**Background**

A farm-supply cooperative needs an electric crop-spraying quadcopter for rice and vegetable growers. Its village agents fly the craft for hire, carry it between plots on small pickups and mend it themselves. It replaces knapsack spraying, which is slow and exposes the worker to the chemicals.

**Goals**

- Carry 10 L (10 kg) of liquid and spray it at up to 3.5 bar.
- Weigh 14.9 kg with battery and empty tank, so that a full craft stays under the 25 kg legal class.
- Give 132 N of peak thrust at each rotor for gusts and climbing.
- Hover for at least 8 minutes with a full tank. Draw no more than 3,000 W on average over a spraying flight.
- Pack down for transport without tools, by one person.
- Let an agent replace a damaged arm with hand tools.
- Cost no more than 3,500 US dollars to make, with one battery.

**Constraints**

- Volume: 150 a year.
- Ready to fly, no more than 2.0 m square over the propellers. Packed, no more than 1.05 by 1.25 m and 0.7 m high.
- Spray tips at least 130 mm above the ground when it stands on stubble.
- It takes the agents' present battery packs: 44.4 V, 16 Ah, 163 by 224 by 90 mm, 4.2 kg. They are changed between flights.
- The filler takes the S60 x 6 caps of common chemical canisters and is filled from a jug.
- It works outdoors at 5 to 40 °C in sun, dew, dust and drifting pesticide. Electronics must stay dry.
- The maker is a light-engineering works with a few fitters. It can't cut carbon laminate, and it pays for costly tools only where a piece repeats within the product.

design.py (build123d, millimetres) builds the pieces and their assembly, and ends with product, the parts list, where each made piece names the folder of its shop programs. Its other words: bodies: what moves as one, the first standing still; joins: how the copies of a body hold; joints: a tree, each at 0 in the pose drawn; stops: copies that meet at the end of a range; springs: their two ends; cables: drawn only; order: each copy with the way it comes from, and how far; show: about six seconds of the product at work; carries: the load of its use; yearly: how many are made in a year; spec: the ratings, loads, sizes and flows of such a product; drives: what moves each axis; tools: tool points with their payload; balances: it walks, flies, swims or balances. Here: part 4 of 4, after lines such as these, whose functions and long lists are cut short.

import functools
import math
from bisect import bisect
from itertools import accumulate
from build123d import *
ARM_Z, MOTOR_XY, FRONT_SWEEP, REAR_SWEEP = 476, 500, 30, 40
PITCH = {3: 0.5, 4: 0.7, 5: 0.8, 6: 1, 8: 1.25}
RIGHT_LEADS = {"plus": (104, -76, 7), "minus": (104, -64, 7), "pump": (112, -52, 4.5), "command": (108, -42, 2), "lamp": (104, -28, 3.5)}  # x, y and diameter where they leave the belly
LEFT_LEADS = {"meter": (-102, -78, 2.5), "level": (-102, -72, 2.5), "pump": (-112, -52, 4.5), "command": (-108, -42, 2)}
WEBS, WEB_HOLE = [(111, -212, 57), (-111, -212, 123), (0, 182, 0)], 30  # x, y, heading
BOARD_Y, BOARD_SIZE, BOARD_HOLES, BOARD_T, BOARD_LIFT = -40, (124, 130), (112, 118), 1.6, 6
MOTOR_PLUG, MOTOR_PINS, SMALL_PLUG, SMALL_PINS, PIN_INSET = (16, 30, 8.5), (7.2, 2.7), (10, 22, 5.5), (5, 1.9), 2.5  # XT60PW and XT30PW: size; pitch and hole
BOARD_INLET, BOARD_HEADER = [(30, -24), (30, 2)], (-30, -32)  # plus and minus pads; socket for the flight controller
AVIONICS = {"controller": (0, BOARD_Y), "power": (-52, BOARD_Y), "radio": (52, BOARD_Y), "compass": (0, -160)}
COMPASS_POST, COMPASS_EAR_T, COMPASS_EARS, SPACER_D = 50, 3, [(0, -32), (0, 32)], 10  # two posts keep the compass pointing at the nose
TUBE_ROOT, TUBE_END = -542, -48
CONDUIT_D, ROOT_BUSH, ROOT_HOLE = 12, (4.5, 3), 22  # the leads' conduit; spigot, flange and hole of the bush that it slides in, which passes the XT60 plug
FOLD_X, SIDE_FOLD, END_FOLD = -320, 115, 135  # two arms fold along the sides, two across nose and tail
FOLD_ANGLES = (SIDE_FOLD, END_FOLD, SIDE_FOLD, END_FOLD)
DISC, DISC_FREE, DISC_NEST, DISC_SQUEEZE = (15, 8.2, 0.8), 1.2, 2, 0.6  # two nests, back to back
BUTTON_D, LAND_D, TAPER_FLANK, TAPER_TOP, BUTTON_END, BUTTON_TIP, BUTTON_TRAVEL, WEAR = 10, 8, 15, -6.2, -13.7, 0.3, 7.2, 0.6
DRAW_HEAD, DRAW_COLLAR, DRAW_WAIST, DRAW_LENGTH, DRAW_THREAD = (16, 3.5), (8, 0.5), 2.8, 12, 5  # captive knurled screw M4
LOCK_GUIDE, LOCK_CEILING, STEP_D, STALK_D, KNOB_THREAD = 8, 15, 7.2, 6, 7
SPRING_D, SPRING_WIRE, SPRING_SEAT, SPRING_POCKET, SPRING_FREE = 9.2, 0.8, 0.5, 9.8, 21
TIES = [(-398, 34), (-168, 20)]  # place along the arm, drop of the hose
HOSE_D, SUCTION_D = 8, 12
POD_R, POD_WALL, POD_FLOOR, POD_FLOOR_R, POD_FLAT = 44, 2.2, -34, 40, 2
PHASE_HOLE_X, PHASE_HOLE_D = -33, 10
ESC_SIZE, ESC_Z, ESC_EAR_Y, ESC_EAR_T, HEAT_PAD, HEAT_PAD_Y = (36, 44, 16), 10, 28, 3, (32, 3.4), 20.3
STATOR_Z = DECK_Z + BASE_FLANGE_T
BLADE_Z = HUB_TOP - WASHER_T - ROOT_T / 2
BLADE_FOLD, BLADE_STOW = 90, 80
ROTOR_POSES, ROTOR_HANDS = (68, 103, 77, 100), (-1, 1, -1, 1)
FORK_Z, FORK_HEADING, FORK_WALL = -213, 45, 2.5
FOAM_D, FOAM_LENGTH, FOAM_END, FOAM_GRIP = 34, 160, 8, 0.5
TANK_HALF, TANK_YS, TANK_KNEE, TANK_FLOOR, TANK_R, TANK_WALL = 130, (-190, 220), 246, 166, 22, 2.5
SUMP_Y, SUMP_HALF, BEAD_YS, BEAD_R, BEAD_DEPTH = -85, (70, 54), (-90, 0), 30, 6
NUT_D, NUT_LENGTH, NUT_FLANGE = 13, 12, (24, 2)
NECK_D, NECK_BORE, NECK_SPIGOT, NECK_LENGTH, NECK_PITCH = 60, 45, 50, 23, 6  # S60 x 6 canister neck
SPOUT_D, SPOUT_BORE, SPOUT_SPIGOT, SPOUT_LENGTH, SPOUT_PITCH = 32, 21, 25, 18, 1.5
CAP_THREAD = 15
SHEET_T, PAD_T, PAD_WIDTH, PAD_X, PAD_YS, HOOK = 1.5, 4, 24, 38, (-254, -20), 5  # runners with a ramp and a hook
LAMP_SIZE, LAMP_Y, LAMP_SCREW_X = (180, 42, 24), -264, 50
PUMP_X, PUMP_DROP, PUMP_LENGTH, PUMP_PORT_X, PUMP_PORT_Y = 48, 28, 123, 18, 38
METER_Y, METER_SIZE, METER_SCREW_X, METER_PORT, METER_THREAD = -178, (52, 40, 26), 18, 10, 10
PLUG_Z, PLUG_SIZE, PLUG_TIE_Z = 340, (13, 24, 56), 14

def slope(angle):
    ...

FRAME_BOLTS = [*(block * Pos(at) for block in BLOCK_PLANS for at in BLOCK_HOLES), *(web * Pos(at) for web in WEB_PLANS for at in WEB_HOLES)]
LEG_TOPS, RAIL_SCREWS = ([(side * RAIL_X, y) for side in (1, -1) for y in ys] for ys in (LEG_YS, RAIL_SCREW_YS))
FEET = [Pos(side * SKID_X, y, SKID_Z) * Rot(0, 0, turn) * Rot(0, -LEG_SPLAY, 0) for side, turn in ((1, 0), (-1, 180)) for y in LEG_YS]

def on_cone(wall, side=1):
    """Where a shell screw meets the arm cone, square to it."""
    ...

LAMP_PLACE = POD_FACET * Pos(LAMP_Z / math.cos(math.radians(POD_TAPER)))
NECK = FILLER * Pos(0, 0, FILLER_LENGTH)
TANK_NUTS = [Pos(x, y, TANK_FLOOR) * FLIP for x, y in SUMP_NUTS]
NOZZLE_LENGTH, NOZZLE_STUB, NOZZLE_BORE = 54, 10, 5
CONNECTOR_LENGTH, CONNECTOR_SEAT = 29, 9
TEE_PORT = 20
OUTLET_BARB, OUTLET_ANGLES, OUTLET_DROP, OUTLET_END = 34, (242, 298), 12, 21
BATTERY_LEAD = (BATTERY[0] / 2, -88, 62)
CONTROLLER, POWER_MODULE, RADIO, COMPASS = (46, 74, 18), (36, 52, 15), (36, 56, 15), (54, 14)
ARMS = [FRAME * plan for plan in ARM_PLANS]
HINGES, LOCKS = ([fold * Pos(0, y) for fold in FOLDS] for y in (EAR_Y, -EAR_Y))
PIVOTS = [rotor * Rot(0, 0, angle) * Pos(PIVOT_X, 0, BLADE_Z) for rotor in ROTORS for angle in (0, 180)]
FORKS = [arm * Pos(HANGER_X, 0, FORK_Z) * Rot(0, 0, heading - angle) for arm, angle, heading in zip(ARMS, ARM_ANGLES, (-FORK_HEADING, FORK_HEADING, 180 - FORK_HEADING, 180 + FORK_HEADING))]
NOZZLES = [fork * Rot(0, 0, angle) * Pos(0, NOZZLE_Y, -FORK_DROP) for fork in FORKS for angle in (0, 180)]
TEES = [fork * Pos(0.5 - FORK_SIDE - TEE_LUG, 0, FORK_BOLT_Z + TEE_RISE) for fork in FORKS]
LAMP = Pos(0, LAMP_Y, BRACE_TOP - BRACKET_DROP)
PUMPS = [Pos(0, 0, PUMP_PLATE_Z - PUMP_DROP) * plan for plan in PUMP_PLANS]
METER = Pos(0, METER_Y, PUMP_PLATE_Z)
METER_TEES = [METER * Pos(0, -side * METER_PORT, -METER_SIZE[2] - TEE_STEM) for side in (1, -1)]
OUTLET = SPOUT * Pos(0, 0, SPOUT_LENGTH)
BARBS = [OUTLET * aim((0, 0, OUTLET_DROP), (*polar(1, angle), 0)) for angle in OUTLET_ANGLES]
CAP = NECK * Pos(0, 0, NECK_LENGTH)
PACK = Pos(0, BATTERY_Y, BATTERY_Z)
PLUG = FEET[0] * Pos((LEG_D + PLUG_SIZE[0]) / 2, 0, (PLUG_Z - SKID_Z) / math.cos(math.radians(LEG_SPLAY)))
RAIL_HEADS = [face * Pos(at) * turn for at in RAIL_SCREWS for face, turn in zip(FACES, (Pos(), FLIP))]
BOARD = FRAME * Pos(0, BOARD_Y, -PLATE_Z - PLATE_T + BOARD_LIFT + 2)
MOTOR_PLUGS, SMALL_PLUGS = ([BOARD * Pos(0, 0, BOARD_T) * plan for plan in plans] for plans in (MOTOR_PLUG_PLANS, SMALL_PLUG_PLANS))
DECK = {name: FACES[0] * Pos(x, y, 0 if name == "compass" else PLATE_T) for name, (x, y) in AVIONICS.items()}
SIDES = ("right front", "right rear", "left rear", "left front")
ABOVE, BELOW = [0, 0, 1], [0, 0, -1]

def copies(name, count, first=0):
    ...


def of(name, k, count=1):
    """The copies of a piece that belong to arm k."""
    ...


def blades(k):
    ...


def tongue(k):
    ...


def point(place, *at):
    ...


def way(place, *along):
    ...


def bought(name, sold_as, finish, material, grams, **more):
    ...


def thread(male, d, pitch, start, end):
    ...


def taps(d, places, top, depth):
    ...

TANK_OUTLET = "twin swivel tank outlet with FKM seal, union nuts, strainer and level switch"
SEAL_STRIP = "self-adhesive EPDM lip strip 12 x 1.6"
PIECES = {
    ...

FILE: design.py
    **bought("Grommet", "split cable entry grommet 72 x 26 for five leads", "black rubber", "rubber EPDM", 10), **bought("Sensor grommet", "split cable entry grommet 72 x 26 for four leads", "black rubber", "rubber EPDM", 10),
    **bought("Phase grommet", "cable grommet 10 x 7.6", "black rubber", "silicone", 0.3), **bought("Leg boot", "closed-cell EPDM foam tube 24.5 x 6, 20 long", "black rubber", "foam", 1.5),
    **bought("Nose seal", SEAL_STRIP, "black rubber", "rubber EPDM", 8.5), **bought("Tail seal", SEAL_STRIP, "black rubber", "rubber EPDM", 7.5),
    **bought("Right seal", SEAL_STRIP, "black rubber", "rubber EPDM", 11), **bought("Left seal", SEAL_STRIP, "black rubber", "rubber EPDM", 11),
    **bought("Filler neck", "spin-weld filler neck S60 x 6", "white plastic", "HDPE", 24, threads=[thread(True, NECK_D, NECK_PITCH, (0, 0, NECK_LENGTH), (0, 0, 5))]),
    **bought("Outlet boss", "spin-weld boss M32 x 1.5", "white plastic", "HDPE", 9, threads=[thread(True, SPOUT_D, SPOUT_PITCH, (0, 0, SPOUT_LENGTH), (0, 0, 3))]),
    **bought("Tank cap", "vented canister cap S60 x 6 with FKM seal", "white plastic", "PP", 22, threads=[thread(False, NECK_D, NECK_PITCH, (0, 0, -CAP_THREAD), (0, 0, 0))]),
    **bought("Tank outlet", TANK_OUTLET, "white plastic", "PP", 22), **bought("Outlet nut", TANK_OUTLET, "white plastic", "PP", 6, threads=[thread(False, SPOUT_D, SPOUT_PITCH, (0, 0, -12), (0, 0, 0))]),
    **bought("Tank nut", "blind spin-weld boss with brass insert M5", "white plastic", "HDPE", 3.8, threads=taps(5, [(0, 0)], NUT_LENGTH, NUT_LENGTH - 1)),
}

PUMP_CASES = ("Front pump case-1", "Rear pump case-1")
GROMMET_PAIR, SEALS = ["Grommet-1", "Sensor grommet-1"], [f"{where} seal-1" for where in ("Nose", "Right", "Tail", "Left")]
BODIES = {"frame": ["Lower plate-1"], "tank cap": ["Tank cap-1"], "front pump": ["Pump rotor-1"], "rear pump": ["Pump rotor-2"]}
JOINS = [
    *([f"{insert}-{i + 1}", f"Leg-{i + 1}", "glue"] for i in range(4) for insert in ("Skid tee", "Leg plug")),
    *([f"{piece}-{i + 1}", f"Skid-{i // 2 + 1}", join] for i in range(4) for piece, join in (("Skid tee", "glue"), ("Foam foot", "press"))),
    *([boss, "Tank-1", "weld"] for boss in ["Filler neck-1", "Outlet boss-1", *copies("Tank nut", len(TANK_NUTS))]),  # spin welds
    *([grommet, "Belly-1", "snap"] for grommet in GROMMET_PAIR), *([seal, "Belly-1", "glue"] for seal in SEALS),
    *([f"Leg boot-{i + 1}", f"Leg socket-{i + 1}", "press"] for i in range(4)),
    *([insert, "Lower plate-1", "press"] for insert in copies("Board standoff", 4)),
    *([nut, "Upper plate-1", "press"] for nut in copies("Avionics nut", 4)),
    *([nut, f"Side rail-{i + 1}", "press"] for i in range(2) for nut in of("Rail nut", i, len(RAIL_SCREWS))),
    *([plug, "Distribution board-1", "solder"] for plug in copies("Motor plug", 4) + copies("Outlet plug", 4)),  # only the socket is soldered, and the plug pulls out of it
    *([fuse, "Distribution board-1", "solder"] for fuse in copies("Motor fuse", 4)),
    *([unit, "Avionics plate-1", "glue"] for unit in ("Flight controller-1", "Power module-1", "Radio receiver-1")),  # damping tape, which peels off
    *([f"Pad tape-{n}", held, "glue"] for n in (1, 2) for held in ("Battery tray-1", f"Battery pad-{n}")), *([pad, f"Brace-{i + 1}", "glue"] for i in range(2) for pad in of("Tank pad", i, 2)),
    *(["Battery strap-1", held, "tie"] for held in ("Battery tray-1", "Battery-1")),  # the strap closes by hook and loop and opens by hand
    ["Plug tie-1", "Leg-1", "tie"], ["Plug tie-1", "Battery plug-1", "tie"],
]
JOINTS = [
    {"name": "tank cap", "type": "screw", "on": "frame", "moves": "tank cap", "at": point(CAP), "axis": way(CAP, 0, 0, 1), "pitch": NECK_PITCH, "range": [0, 360 * CAP_THREAD / NECK_PITCH], "comes_out": True},
    *({"name": name, "type": "hinge", "on": "frame", "moves": name, "at": point(pump), "axis": way(pump, 1, 0, 0)} for name, pump in zip(("front pump", "rear pump"), PUMPS)),
]
DRIVES = [{"joint": name, "by": [PUMP_CASES[i], f"Pump rotor-{i + 1}"], "rated": 0.13, "peak": 0.2, "speed": 21000, "brake": False} for i, name in enumerate(("front pump", "rear pump"))]
STOPS, SPRINGS = [], []
DRAW_TURN = round(360 * (DRAW_LENGTH + BUTTON_TRAVEL + 1) / PITCH[4])  # right out; to fold an arm, it need only hang on the thread of the eye's floor

for k, side in enumerate(SIDES):
    n, arm, lock, draw, rotor = k + 1, f"{side} arm", f"{side} lock", f"{side} draw screw", f"{side} rotor"
    pair = [f"{side} blade {letter}" for letter in "AB"]
    BODIES[arm] = [tongue(k), f"Outer tube-{n}", f"Tube bolt-{2 * n}", f"Key screw-{2 * n}", *(copy for name, count in (
        ("Friction washer", 2), ("Preload spring", 1), ("Stem collar", 1), ("Nozzle seal", 2), ("Phase grommet", 1), ("Pod washer", 4), ("Guard washer", 2), ("Hanger washer", 4), ("Fork washer", 1), ("Stator pin", 1),
        ("Arm tie", 1), ("Pod top", 1), ("Pod bottom", 1), ("Guard", 1), ("Pod screw", 4), ("Guard screw", 2), ("Speed controller", 1), ("Controller screw", 2), ("Status lamp", 1),
        ("Motor base", 1), ("Motor screw", 4), ("Stator", 1), ("Bearing outer ring", 2), ("Bearing spacer", 1), ("Hanger socket", 1), ("Hanger screw", 4),
        ("Hanger stem", 1), ("Nozzle fork", 1), ("Hanger tee", 1), ("Fork bolt", 1), ("Fork nut", 1), ("Nozzle body", 2), ("Nozzle cap", 2), ("Nozzle connector", 2)) for copy in of(name, k, count))]
    BODIES[lock], BODIES[draw] = [f"Lock button-{n}", f"Lock washer-{n}", f"Lock knob-{n}"], [f"Draw screw-{n}"]
    BODIES[rotor] = [*of("Blade washer", k + 4, 2), *(copy for name, count in (
        ("Bell", 1), ("Magnet ring", 1), ("Motor shaft", 1), ("Bearing inner ring", 2), ("Thrust washer", 1), ("Shaft screw", 1), ("Propeller hub", 1), ("Hub plate", 1), ("Hub screw", 4),
        ("Shaft spacer", 1), ("Blade bush", 2), ("Wave spring", 2), ("Blade washer", 2), ("Blade bolt", 2), ("Blade nut", 2)) for copy in of(name, k, count))]
    BODIES.update({name: [copy] for name, copy in zip(pair, blades(k))})
    JOINS += [
        [f"Arm block-{n}", f"Inner tube-{n}", "glue"], [f"Root collar-{n}", f"Inner tube-{n}", "glue"], [f"Block pin-{n}", f"Arm block-{n}", "press"], [f"Root bush-{n}", f"Inner tube-{n}", "press"],
        [f"Fold fork-{n}", f"Inner tube-{n}", "clamp"], [tongue(k), f"Outer tube-{n}", "clamp"], [f"Pod top-{n}", f"Outer tube-{n}", "clamp"],
        *([washer, tongue(k), "glue"] for washer in of("Friction washer", k, 2)), *([insert, f"Root collar-{n}", "press"] for insert in of("Collar insert", k, 2)),
        [f"Stem collar-{n}", f"Hanger stem-{n}", "glue"], [f"Hanger socket-{n}", f"Hanger stem-{n}", "glue"],
        [f"Status lamp-{n}", f"Pod bottom-{n}", "glue"], [f"Phase grommet-{n}", f"Pod top-{n}", "snap"], [f"Stator pin-{n}", f"Motor base-{n}", "press"],
        [f"Root tie-{n}", f"Inner tube-{n}", "tie"], [f"Arm tie-{n}", f"Outer tube-{n}", "tie"],
        [f"Stator-{n}", f"Motor base-{n}", "glue"], [f"Bearing spacer-{n}", f"Motor base-{n}", "glue"], [f"Magnet ring-{n}", f"Bell-{n}", "glue"], [f"Motor shaft-{n}", f"Bell-{n}", "press"],
        [f"Bearing outer ring-{2 * n}", f"Motor base-{n}", "press"], *([inner, f"Motor shaft-{n}", "press"] for inner in of("Bearing inner ring", k, 2)),
    ]
    JOINTS += [
        {"name": lock, "type": "slide", "on": "frame", "moves": lock, "at": point(LOCKS[k]), "axis": ABOVE, "range": [0, BUTTON_TRAVEL], "after": {draw: DRAW_TURN}},
        {"name": f"{side} fold", "type": "hinge", "on": "frame", "moves": arm, "at": point(HINGES[k]), "axis": ABOVE, "range": [0, FOLD_ANGLES[k]],
         "after": {draw: DRAW_TURN, lock: BUTTON_TRAVEL, rotor: 90 - ROTOR_POSES[k], pair[0]: BLADE_STOW, pair[1]: -BLADE_STOW}, "holds_by": [f"Friction washer-{2 * n}", f"Fold fork-{n}"]},
        {"name": draw, "type": "screw", "on": lock, "moves": draw, "at": point(LOCKS[k]), "axis": BELOW, "pitch": PITCH[4], "range": [0, DRAW_TURN], "comes_out": True},
        {"name": rotor, "type": "hinge", "on": arm, "moves": rotor, "at": point(ARMS[k], 0, 0, STATOR_Z), "axis": ABOVE},
        *({"name": name, "type": "hinge", "on": rotor, "moves": name, "at": point(PIVOTS[2 * k + i]), "axis": ABOVE, "range": [-BLADE_FOLD, BLADE_FOLD],
           "holds_by": [f"Blade washer-{2 * k + i + 1}", blades(k)[i]]} for i, name in enumerate(pair)),
    ]
    STOPS += [{"joint": f"{side} fold", "at": angle, "between": [tongue(k), f"Fold fork-{n}"]} for angle in (0, FOLD_ANGLES[k])]
    STOPS += [{"joint": lock, "at": 0, "between": [f"Lock button-{n}", tongue(k)]}, {"joint": lock, "at": BUTTON_TRAVEL, "between": [f"Lock button-{n}", f"Fold fork-{n}"]}]
    SPRINGS.append({"copy": f"Lock spring-{n}", "from": ["frame", point(LOCKS[k], 0, 0, LOCK_CEILING)], "to": [lock, point(LOCKS[k], 0, 0, SPRING_SEAT)]})
    DRIVES.append({"joint": rotor, "by": [f"Stator-{n}", f"Magnet ring-{n}"], "rated": 2.8, "peak": 4.8, "speed": 23400, "brake": False})


def put(names, direction=None, travel=60, **more):
    return {"put": [names] if isinstance(names, str) else names, **({"from": direction, "travel": travel} if direction else {}), **more}


def group(name, *steps):
    return {"group": name, "steps": list(steps)}


def arm_steps(k):
    """Motor, pod, hanger and propeller are built aside, then the arm from its fold outward, and the stub that it is clamped on."""
    n, arm, fork = k + 1, ARMS[k], FORKS[k]
    out, inward, aside = way(arm, 1, 0, 0), way(arm, -1, 0, 0), way(arm, 0, -1, 0)
    lower, upper = ([f"Bearing outer ring-{i}", f"Bearing inner ring-{i}"] for i in (2 * n - 1, 2 * n))
    washers, discs = of("Hinge washer", k, 2), of("Disc spring", k, 2 * DISC_NEST)
    return [
        group(f"bell {n}", put(f"Bell-{n}"), put(f"Motor shaft-{n}", ABOVE, 45), put(f"Magnet ring-{n}", BELOW, 40)),
        group(f"motor {n}", put(f"Motor base-{n}"), put(upper, BELOW, 30), put([f"Bearing spacer-{n}", f"Shaft spacer-{n}"], BELOW, 25), put(lower, BELOW, 12),
              put(f"Stator pin-{n}", ABOVE, 30), put(f"Stator-{n}", ABOVE, 30),
              put(f"@bell {n}", ABOVE, 40), put(f"Thrust washer-{n}", BELOW, 10), put(f"Shaft screw-{n}", BELOW, 15)),
        group(f"tongue {n}", put(tongue(k)), put(f"Friction washer-{2 * n - 1}", ABOVE, 12), put(f"Friction washer-{2 * n}", BELOW, 12),
              put(f"Outer tube-{n}", out, 40), put([f"Key screw-{2 * n}", f"Tube bolt-{2 * n}"], aside, 25), put(f"Pod top-{n}", ABOVE, 35), put(f"Phase grommet-{n}", ABOVE, 8)),
        group(f"bowl {n}", put(f"Pod bottom-{n}"), put(f"Status lamp-{n}", way(arm * LAMP_PLACE, 0, 0, 1), 6), put(f"Hanger socket-{n}", BELOW, 10), put(of("Hanger washer", k, 4), ABOVE, 45),
              put(of("Hanger screw", k, 4), ABOVE, 45)),
        group(f"hanger {n}", put(f"Nozzle fork-{n}"), put(f"Hanger stem-{n}", ABOVE, 45), put(f"Stem collar-{n}", ABOVE, 130),
              put(f"Hanger tee-{n}", way(fork, -1, 0, 0), 15), put(f"Fork bolt-{n}", way(fork, -1, 0, 0), 45),
              put(f"Fork washer-{n}", way(fork, 1, 0, 0), 15), put(f"Fork nut-{n}", way(fork, 1, 0, 0), 15),
              *(put([body, cap], BELOW, 15) for body, cap in zip(of("Nozzle body", k, 2), of("Nozzle cap", k, 2))), put(of("Nozzle seal", k, 2), ABOVE, 25), put(of("Nozzle connector", k, 2), ABOVE, 25)),
        group(f"propeller {n}", put(f"Propeller hub-{n}"), put(of("Blade bolt", k, 2), BELOW, 35), put(of("Blade bush", k, 2), ABOVE, 30), put(of("Wave spring", k, 2), ABOVE, 30),
              put(of("Blade washer", k, 2), ABOVE, 30), put(blades(k), ABOVE, 50), put(of("Blade washer", k + 4, 2), ABOVE, 20), put(f"Hub plate-{n}", ABOVE, 20), put(of("Blade nut", k, 2), ABOVE, 15)),
        group(f"collar {n}", put(f"Root collar-{n}"), *(put(insert, way(arm * on_cone(0, side), 0, 0, 1), 10) for insert, side in zip(of("Collar insert", k, 2), (1, -1)))),
        group(f"stub {n}", put(f"Inner tube-{n}"), put(f"@collar {n}", inward, 125), put(f"Arm block-{n}", inward, 70), put(f"Block pin-{n}", ABOVE, 10), put(f"Root bush-{n}", inward, 12)),
        group(f"arm {n}", put(f"Fold fork-{n}"), put(f"Lock spring-{n}", BELOW, 35), put(f"Lock button-{n}", BELOW, 40), put(f"Lock washer-{n}", ABOVE, 8), put(f"Lock knob-{n}", ABOVE, 12),
              put(f"@tongue {n}", out, 30, aside={f"Lock {part}-{n}": [0, 0, BUTTON_TRAVEL] for part in ("button", "washer", "knob")}), put(f"Fold pin-{n}", ABOVE, 50),
              *(put(copy, BELOW, 18) for copy in (washers[0], *discs[DISC_NEST - 1::-1], *discs[DISC_NEST:], washers[1], f"Hinge nut-{n}", f"Draw screw-{n}")),
              put(f"Preload spring-{n}", ABOVE, 10), put(f"@motor {n}", ABOVE, 20), put(of("Motor screw", k, 4), BELOW, 30),
              put(f"Speed controller-{n}", BELOW, 20), put(of("Controller screw", k, 2), BELOW, 25), put(f"@bowl {n}", BELOW, 25), put(of("Pod washer", k, 4), BELOW, 45), put(of("Pod screw", k, 4), BELOW, 45),
              put(f"Guard-{n}", out, 70), put(of("Guard washer", k, 2), BELOW, 10), put(of("Guard screw", k, 2), BELOW, 55), put(f"@hanger {n}", BELOW, 40)),
    ]


def gear_steps(i):
    """One side of the landing gear."""
    legs, up, down = (2 * i + 1, 2 * i + 2), way(FEET[2 * i], 0, 0, 1), way(FEET[2 * i], 0, 0, -1)
    return [*(group(f"leg {j}", put(f"Leg-{j}"), put(f"Leg plug-{j}", up, 160), put(f"Skid tee-{j}", down, 30)) for j in legs),
            *(group(f"socket {j}", put(f"Leg socket-{j}"), put(f"Leg boot-{j}", up, 45)) for j in legs),
            group(f"gear {i + 1}", put(f"Skid-{i + 1}"), *(put(f"@leg {j}", [0, end, 0], 190) for j, end in zip(legs, (-1, 1))),
                  *(put(f"Foam foot-{j}", [0, end, 0], FOAM_LENGTH) for j, end in zip(legs, (-1, 1))))]


def mount_steps(i):
    """The sockets go up through the belly, and one side of the landing gear into them."""
    foot = FEET[2 * i]
    down = way(foot, 0, 0, -1)
    return [*(put(f"@socket {j}", down, 40) for j in (2 * i + 1, 2 * i + 2)), put(of("Leg bolt", i, 2), ABOVE, 55), put(f"@gear {i + 1}", down, 45),
            put(of("Socket bolt", i, 2), way(foot, 0, -1, 0), 40), put(of("Socket nut", i, 2), way(foot, 0, 1, 0), 12)]


def rail_steps(i):
    nuts = of("Rail nut", i, len(RAIL_SCREWS))
    return group(f"rail {i + 1}", put(f"Side rail-{i + 1}"), put(nuts[::2], BELOW, 6), put(nuts[1::2], ABOVE, 6), put(of("Frame spacer", i, 2), [1 - 2 * i, 0, 0], 20))


def brace_steps(i):
    return [step for j, end in ((2 * i + 1, -1), (2 * i + 2, 1)) for step in (put(f"Brace bolt-{j}", [0, end, 0], 55), put(f"Brace nut-{j}", [0, -end, 0], 15))]


ORDER = [
    *(step for k in range(4) for step in arm_steps(k)), *gear_steps(0), *gear_steps(1), rail_steps(0), rail_steps(1),
    group("board", put("Distribution board-1"), put(copies("Motor fuse", 4), ABOVE, 15), put(copies("Motor plug", 4) + copies("Outlet plug", 4), ABOVE, 15)),
    group("avionics", put("Avionics plate-1"), put(["Flight controller-1", "Power module-1", "Radio receiver-1"], ABOVE, 25)),
    group("deck", put("Upper plate-1"), put(copies("Avionics nut", 4), BELOW, 6), put(copies("Compass post", 2), ABOVE, 15), put(copies("Post screw", 2), BELOW, 15),
          put("Satellite receiver-1", ABOVE, 15), put(copies("Compass screw", 2), ABOVE, 25)),
    group("belly", put("Belly-1"), put(GROMMET_PAIR, BELOW, 12), put(SEALS, ABOVE, 15)),
    group("airframe", put("Lower plate-1"), put(copies("Board standoff", 4), BELOW, 12), put("@rail 1", ABOVE, 20), put("@rail 2", ABOVE, 20),
          put(copies("Rail screw", len(RAIL_HEADS))[1::2], BELOW, 10), *(put(f"@stub {k + 1}", ABOVE, 60) for k in range(4)), put(copies("Frame web", len(WEBS)), ABOVE, 45),
          put(of("Frame screw", 1, len(FRAME_BOLTS)), BELOW, 12), put("@deck", ABOVE, 40), put(of("Frame screw", 0, len(FRAME_BOLTS)), ABOVE, 12), put(copies("Rail screw", len(RAIL_HEADS))[::2], ABOVE, 10), put("@belly", BELOW, 70),
          *(put(f"{piece}-{k + first}", way(arm * on_cone(0, -1), 0, 0, 1), 15) for k, arm in enumerate(ARMS) for piece, first in (("Shell washer", 5), ("Belly screw", 1)))),
    group("pumps", put("Pump plate-1"), *(put([case, f"Pump rotor-{i + 1}"], BELOW, 15) for i, case in enumerate(PUMP_CASES)), put(copies("Pump screw", 8), ABOVE, 15), put("Flow meter-1", BELOW, 15),
          put(copies("Meter screw", 2), ABOVE, 15), put(copies("Meter tee", 2), BELOW, 12)),
    group("tank", put("Tank-1"), put("Filler neck-1", way(NECK, 0, 0, 1), 10), put("Outlet boss-1", BELOW, 10), put(copies("Tank nut", 4), BELOW, 10), put("Tank cap-1", way(CAP, 0, 0, 1), 20)),
    group("tray", put("Lamp bracket-1"), put(["Lamp case-1", "Lamp lens-1"], BELOW, 15), put(copies("Lamp screw", 2), ABOVE, 40), put("Battery tray-1", ABOVE, 15),
          put(copies("Bracket screw", 2), ABOVE, 25), put(copies("Bracket nut", 2), BELOW, 12), put(copies("Pad tape", 2), ABOVE, 25), put(copies("Battery pad", 2), ABOVE, 25)),
    *(group(f"brace {i + 1}", put(f"Brace-{i + 1}"), put(of("Crush sleeve", i, 4), ABOVE, 22), put([f"Crush sleeve-{9 + i}", f"Crush sleeve-{11 + i}"], [0, end, 0], 22),
            put(of("Tank pad", i, 2), BELOW, 10)) for i, end in enumerate((1, -1))),
    group("cradle", put("@tray"), put("@brace 1", BELOW, 20), put("@brace 2", BELOW, 20), put(copies("Tray bolt", 4), ABOVE, 35), put(copies("Tray nut", 4), BELOW, 15), put("@tank", BELOW, 130),
          put(["Front band-1", "Rear band-1"], BELOW, 145), put(copies("Band bolt", 4), ABOVE, 35), put(copies("Band washer", 4), BELOW, 15), put(copies("Band nut", 4), BELOW, 15),
          put("@pumps", BELOW, 30), put(copies("Sump screw", 4), BELOW, 55), put(["Tank outlet-1", "Outlet nut-1"], BELOW, 45)),
    put("@airframe"), *mount_steps(0), *mount_steps(1), put("@cradle", BELOW, 150), *brace_steps(0), *brace_steps(1),
    *(step for k, arm in enumerate(ARMS) for step in (put(f"@arm {k + 1}", way(arm, 1, 0, 0), 40), put([f"Key screw-{2 * k + 1}", f"Tube bolt-{2 * k + 1}"], way(arm, 0, -1, 0), 25))),
    put("@board", ABOVE, 50), put(copies("Board screw", 4), ABOVE, 50),
    put("@avionics", ABOVE, 25), put(copies("Avionics screw", 4), ABOVE, 10),
    put(copies("Root tie", 4) + copies("Arm tie", 4), in_place="tied"), put("Canopy-1", ABOVE, 120),
    *(put(f"{piece}-{k + 1}", way(arm * on_cone(0), 0, 0, 1), 15) for k, arm in enumerate(ARMS) for piece in ("Shell washer", "Canopy screw")),
    *(put(f"@propeller {k + 1}", ABOVE, 20) for k in range(4)), put(copies("Hub screw", 16), ABOVE, 40),
    put("Battery-1", path=[[0, 0, HOOK + 0.3], [0, -260, 0]]), put("Battery strap-1", in_place="tied"), put("Battery plug-1", way(PLUG, 1, 0, 0), 20), put("Plug tie-1", in_place="tied"),
]


def lead(d, finish, radius, *corners):
    """A lead or hose laid in straight runs with round bends. A corner is a point on the frame, or a body and a point."""
    bodies, spots = zip(*((c[0], Vector(*c[1])) if isinstance(c[0], str) else ("frame", Vector(*c)) for c in corners))
    runs = [b - a for a, b in zip(spots, spots[1:])]
    wanted = [0, *(max(radius * slope(a.get_angle(b) / 2), 2) for a, b in zip(runs, runs[1:])), 0]
    shares = [min(1, run.length / max(a + b, 1)) for run, a, b in zip(runs, wanted, wanted[1:])]
    cuts = [0, *(t * min(a, b) for t, a, b in zip(wanted[1:], shares, shares[1:])), 0]
    through = []
    for i, run in enumerate(runs):
        along = run.normalized()
        for body, spot in ((bodies[i], spots[i] + along * cuts[i]), (bodies[i + 1], spots[i + 1] - along * cuts[i + 1])):
            if not through or (spot - Vector(*through[-1][1])).length > 2 or (i == len(runs) - 1 and spot == spots[-1]):
                through.append([body, [round(v, 2) for v in spot], [round(v, 4) for v in along]])
    return {"d": d, "finish": finish, "through": through}


RED, BLACK, GREY, HOSE = "#d8182c rubber", "black rubber", "#8a8c90 rubber", "clear"
BOARD_TOP = point(BOARD, 0, 0, BOARD_T)[2]
SOCKET_Z, PLUG_LEAD_Z = point(DECK["controller"], 0, 0, CONTROLLER[2] / 2)[2], BOARD_TOP + SMALL_PLUG[2] / 2
FRONT_SOCKETS, REAR_SOCKETS = (AVIONICS["controller"][1] + end * (CONTROLLER[1] / 2 - 2) for end in (-1, 1))


def arm_leads(k):
    """Power and signal in one conduit through tube and fold to the speed controller, its leads to motor and lamp, and the hoses to the nozzles."""
    arm, body, fork, tee = ARMS[k], f"{SIDES[k]} arm", FORKS[k], TEES[k]
    plug, sx, sy = MOTOR_PLUGS[k], (1, 1, -1, -1)[k], (-1, 1, 1, -1)[k]
    face = -ESC_SIZE[0] / 2

    def on(place, *at):
        return body, point(place, *at)

    def loom(y, z, end):
        """From the slack loop in the body, which pays out the 45 mm that the fold draws, to a point in the pod."""
        loop = [Vector(sx * x, v, ARM_Z + z) for x, v in (((92, -176), (10, -172)) if sy < 0 else ((100, 96), (26, 94)))]
        root = Vector(*point(arm, TUBE_ROOT - 24, y, z))
        shift = (root - Vector(*point(arm, TUBE_ROOT - 24, 0, z))).dot(Vector(0, 1, 0))
        return [*(tuple(at - Vector(sx * sy * shift * i, shift, 0)) for i, at in enumerate(loop)), tuple(root), point(arm, FOLD_X - 60, y, z), on(arm, FOLD_X + 60, y, z), on(arm, end, y, z)]

    bend = (sx * 96, -138) if sy < 0 else (sx * 104, 58)
    leads = [lead(4.2, finish, 18, *(point(plug, -pole * 3.6, y, MOTOR_PLUG[2] / 2) for y in (MOTOR_PLUG[1] / 2, 36 + 3 * pole)), (*bend, ARM_Z - 6 + 3 * pole), *loom(pole * 2.1, -1, face))
             for pole, finish in ((1, RED), (-1, BLACK))]
    socket = FRONT_SOCKETS if sy < 0 else REAR_SOCKETS
    leads.append(lead(2.5, GREY, 18, (sx * 14, socket, SOCKET_Z), (sx * 14, socket + sy * 22, SOCKET_Z), (sx * 22, socket + sy * 40, ARM_Z + 8), (*bend, ARM_Z + 4), *loom(0, 1.7, face)))
    # Slit nylon conduit, tied fast in the pod. It takes the rubbing, and is stiff enough to push the slack back through the root bush as the arm opens.
    # An arm goes on and comes off with its plugs: the XT60, 17.5 across corners, passes the pod (26), the fold (24) and the bush (22).
    start, corner, *rest = loom(0, 0, TUBE_END + 6)
    leads.append(lead(CONDUIT_D, BLACK, 18, tuple((2 * Vector(start) + Vector(corner)) / 3), corner, *rest))
    for d, finish, x, y, z in ((3.2, BLACK, 0.9, -1.7, 4), (3.2, BLACK, 0.9, 1.7, 4), (3.2, BLACK, -2, 0, 1), (1.2, GREY, 3.1, 0, 7)):  # three phases and the thermistor
        leads.append(lead(d, finish, 10, on(arm, face, y, z), on(arm, PHASE_HOLE_X + x, y, z), on(arm, PHASE_HOLE_X + x, y, STATOR_Z - 2.5)))
    leads.append(lead(2, GREY, 8, on(arm, -12, 0, ESC_Z - ESC_SIZE[2]), on(arm * LAMP_PLACE, 0, 0, -27), on(arm * LAMP_PLACE, 0, 0, -POD_WALL - 1)))

    outlet = METER_TEES[sy > 0]
    x, y, z = point(outlet, sx * TEE_PORT, 0, 0)
    rise = [(sx * 110, y, z), (sx * 160, -256, 210), (sx * 112, -284, 375)] if sy < 0 else [(sx * 195, y, z), (sx * 185, -30, 240), (sx * 112, 60, 385)]
    (root_x, root_drop), (tie_x, tie_drop) = TIES
    inlet = Vector(*point(tee, 0, 0, TEE_PORT))
    leads.append(lead(HOSE_D, HOSE, 120, (x, y, z), *rise, point(arm, root_x - 52, 0, -root_drop - 10), point(arm, root_x - 15, 0, -root_drop), point(arm, FOLD_X - 40, 0, -root_drop),
                      on(arm, FOLD_X + 60, 0, -root_drop), on(arm, tie_x - 20, 0, -tie_drop), (body, (inlet.X, inlet.Y, ARM_Z - tie_drop)), (body, tuple(inlet))))
    for end, nozzle in zip((1, -1), NOZZLES[2 * k:]):
        top = FORK_WALL + CONNECTOR_LENGTH
        leads.append(lead(HOSE_D, HOSE, 45, on(tee, 0, end * TEE_PORT, 0), on(tee, 0, end * 36, 0), on(nozzle, 0, 0, top + 26), on(nozzle, 0, 0, top)))
    return leads


def battery_leads(pole):
    """From the pack to the anti-spark plug on the leg, and on to the distribution board."""
    finish, (pad_x, pad_y) = (RED, BLACK)[pole], BOARD_INLET[pole]
    x, y, z = point(PACK, *BATTERY_LEAD)
    y, side, end, over = y + 10 * pole - 5, 12 * pole - 6, PLUG_SIZE[2] / 2, BOARD_TOP + 21.5
    slot = RIGHT_LEADS[("plus", "minus")[pole]][:2]
    return [lead(7, finish, 30, (x, y, z), (128 + 8 * pole, y - 8, z), (136 + 10 * pole, -248, 284 + 10 * pole), *(point(PLUG, 0, at, -end - 30 - 12 * pole) for at in (-60, side)), point(PLUG, 0, side, -end)),
            lead(7, finish, 21.5, point(PLUG, 0, side, end), point(PLUG, 0, side, end + 32 - 8 * pole), (166, -120 + 8 * pole, 388 - 8 * pole), (*slot, 384 - 8 * pole), (*slot, over),
                 (pad_x, BOARD_Y + pad_y, over), (pad_x, BOARD_Y + pad_y, BOARD_TOP))]

def pump_leads(i):
    """Power and command for a pump, its suction hose, and its pressure hose to the flow meter."""
    side, pump, barb = (1, -1)[i], PUMPS[i], BARBS[i]
    plug, motor = point(SMALL_PLUGS[2 * i], 0, SMALL_PLUG[1] / 2, SMALL_PLUG[2] / 2), point(pump, PUMP_LENGTH - 9, 0, 22)
    suction, pressure = (point(pump, PUMP_PORT_X, side * end * PUMP_PORT_Y, 0) for end in (1, -1))
    inlet = point(METER, side * (METER_SIZE[0] / 2 + 8), -side * METER_PORT, -METER_SIZE[2] / 2 - 3)
    (*power, power_d), (*command, command_d) = ((RIGHT_LEADS, LEFT_LEADS)[i][name] for name in ("pump", "command"))
    return [
        lead(power_d, BLACK, 20, plug, (*power, plug[2]), (*power, 395), (motor[0], motor[1], 325), motor),
        lead(command_d, GREY, 10, (side * 5, REAR_SOCKETS, SOCKET_Z - 1), (side * 5, 14, SOCKET_Z - 1), (side * 56, 28, ARM_Z + 10), (command[0], 20, ARM_Z), (*command, ARM_Z), (*command, 390),
             (motor[0], motor[1] + 5, 320), (motor[0], motor[1] + 5, motor[2] - 0.5)),
        lead(SUCTION_D, HOSE, 44, point(barb, 0, 0, OUTLET_BARB), point(barb, 0, 0, OUTLET_BARB + 32), (-side * 10, 22, 122 + side * 7), (suction[0], 14, suction[2] + side * 3), suction),
        lead(HOSE_D, HOSE, 32, pressure, (pressure[0], inlet[1], (pressure[2] + inlet[2]) / 2), inlet)]


def sensor_lead(name, *rest):
    """From the flight controller through the left grommet and down the side of the tank."""
    (x, y, d), side = LEFT_LEADS[name], -TANK_HALF - 6
    return lead(d, GREY, 12, (-5, FRONT_SOCKETS, SOCKET_Z), (-5, -96, SOCKET_Z), (-56, -108, ARM_Z + 10), (-100, -110, ARM_Z), (x, y, ARM_Z), (x, y, 390), (side, y - 56, 322), (side, y - 56, TANK_KNEE - 20), *rest)


# Supply. Rail 1: battery with its own 250 A fuse, 44.4 V, 76 A in a full hover and 216 A at peak, by 8 AWG leads and the anti-spark plug, which isolates everything, to the distribution board.
#   4 motors, 54 A peak each: 80 A fuse on the board, XT60 plug, 12 AWG pair through tube and fold, 80 A speed controller, three phases; thermistor and status lamp on the speed controller.
#     At 3900 rpm and 4.6 N m a motor needs 35.5 V and loses 2.7 V, which the pack still gives after sagging 4.3 V.
#   2 pumps, 1.4 A each, with their own controllers: a fused XT30 outlet and a two-core lead each.
#   Lamp bar, 0.4 A: a fused XT30 outlet that a transistor on the board switches, and a two-core lead.
# Rail 2: power module on a fused XT30 outlet, 5 V, 3 A, by a two-core lead to the flight controller.
#   Its outputs command the speed controllers, the pumps and the lamp's transistor; its inputs read the battery's voltage at the board,
#   and feed and read satellite receiver, radio, flow meter and level switch. Each has one multi-core lead.
# There are no brakes or encoders. The motors are armed by radio only, and disarm by command or by themselves only once it has landed; the plug is pulled with the rotors still.
# If the radio link is lost or the battery runs low, the pumps stop and it hovers, then flies home and lands; without satellites it lands where it is.
LAMP_OUTLET, MODULE_OUTLET = (point(SMALL_PLUGS[i], 0, SMALL_PLUG[1] / 2, SMALL_PLUG[2] / 2) for i in (1, 3))
MODULE_IN, MODULE_OUT = (point(DECK["power"], 7, end * (POWER_MODULE[1] / 2 - 2), POWER_MODULE[2] / 2) for end in (1, -1))
RADIO_SOCKET = point(DECK["radio"], 0, RADIO[1] / 2 - 2, RADIO[2] / 2)
LAMP_END = point(LAMP, LAMP_SIZE[0] / 2, 9, -LAMP_SIZE[2] / 2)
COMPASS_FOOT = point(DECK["compass"], 12, 18, COMPASS_POST)
CABLES = [
    *battery_leads(0), *battery_leads(1), *(cable for k in range(4) for cable in arm_leads(k)), *pump_leads(0), *pump_leads(1),
    lead(RIGHT_LEADS["lamp"][2], BLACK, 15, LAMP_OUTLET, (*RIGHT_LEADS["lamp"][:2], PLUG_LEAD_Z), (*RIGHT_LEADS["lamp"][:2], 385), (96, -100, 324), (100, -222, 324), (110, LAMP_END[1], 300), (110, *LAMP_END[1:]), LAMP_END),
    lead(3.5, RED, 15, MODULE_OUTLET, (-96, MODULE_OUTLET[1], PLUG_LEAD_Z), (-96, 30, PLUG_LEAD_Z), (MODULE_IN[0], 32, MODULE_IN[2]), MODULE_IN),
    lead(3, GREY, 12, MODULE_OUT, (MODULE_OUT[0], -100, MODULE_OUT[2]), (-17, -100, SOCKET_Z + 1), (-17, FRONT_SOCKETS, SOCKET_Z + 1)),
    lead(2.5, GREY, 20, (5, REAR_SOCKETS, SOCKET_Z + 1), (5, 22, SOCKET_Z + 1), (RADIO_SOCKET[0], 22, RADIO_SOCKET[2]), RADIO_SOCKET),
    lead(3, BLACK, 20, (8, FRONT_SOCKETS, SOCKET_Z), (*COMPASS_FOOT[:2], SOCKET_Z), COMPASS_FOOT),
    lead(2, GREY, 9, (-10, FRONT_SOCKETS, SOCKET_Z - 1), (-10, -98, SOCKET_Z - 1), (-30, -104, ARM_Z + 10), point(BOARD, *BOARD_HEADER, 20), point(BOARD, *BOARD_HEADER, BOARD_T)),
    sensor_lead("meter", (-80, -142, 146), (-12, -142, 146), point(METER, -12, METER_SIZE[1] / 2, -7)),
    sensor_lead("level", (-110, -144, 98), (0, -118, 98), (0, SUMP_Y, 98), point(OUTLET, 0, 0, OUTLET_END)),
]


def everywhere(joint, value):
    return {f"{side} {joint}": value(k) if callable(value) else value for k, side in enumerate(SIDES)}


def spin(turns):
    return {**everywhere("rotor", lambda k: 360 * turns * ROTOR_HANDS[k]), "front pump": 360 * turns, "rear pump": 360 * turns}


STOWED = {**everywhere("rotor", lambda k: 90 - ROTOR_POSES[k]), **everywhere("blade A", BLADE_STOW), **everywhere("blade B", -BLADE_STOW)}
SHOW = [
    {"move": {**STOWED, **everywhere("draw screw", DRAW_TURN)}, "seconds": 0.6}, {"move": everywhere("lock", BUTTON_TRAVEL), "seconds": 0.2}, {"move": everywhere("fold", lambda k: FOLD_ANGLES[k]), "seconds": 1},
    {"move": everywhere("fold", 0), "seconds": 1}, {"move": everywhere("lock", 0), "seconds": 0.2}, {"move": {**dict.fromkeys(STOWED, 0), **everywhere("draw screw", 0)}, "seconds": 0.6},
    {"light": True, "seconds": 0.2}, {"move": spin(4), "seconds": 3, "steady": True},
]
THRUST = 132  # N at each rotor at 3900 rpm, twice the full hover

product = {
    "name": "10 L crop-spraying quadcopter",
    "yearly": 150,
    "pieces": PIECES,
    "bodies": BODIES,
    "joins": JOINS,
    "joints": JOINTS,
    "stops": STOPS,
    "springs": SPRINGS,
    "drives": DRIVES,
    "tools": [{"on": "Tank-1", "at": [0, 30, 253], "payload_kg": 10}],
    "balances": True,
    "cables": CABLES,
    "order": ORDER,
    "show": SHOW,
    "carries": [{"on": ["Tank-1"], "newtons": 100}],
    "spec": {
        "grams": 14900,
        "volts": 44.4, "watts": 3000,
        "loads": [{"on": f"Propeller hub-{k + 1}", "newtons": THRUST, "way": ABOVE, "at": point(ARMS[k], 0, 0, BLADE_Z)} for k in range(2)],
        "flows": [{"of": "water", "bar": 0, "in": point(NECK, 0, 0, 10), "out": point(BARBS[0], 0, 0, OUTLET_BARB - 2), "bore": 6},
                  {"of": "water", "bar": 3.5, "in": point(NOZZLES[0], 0, 0, 12), "out": point(NOZZLES[0], 0, 0, -NOZZLE_LENGTH - 26), "bore": 1.5}],
    },
}
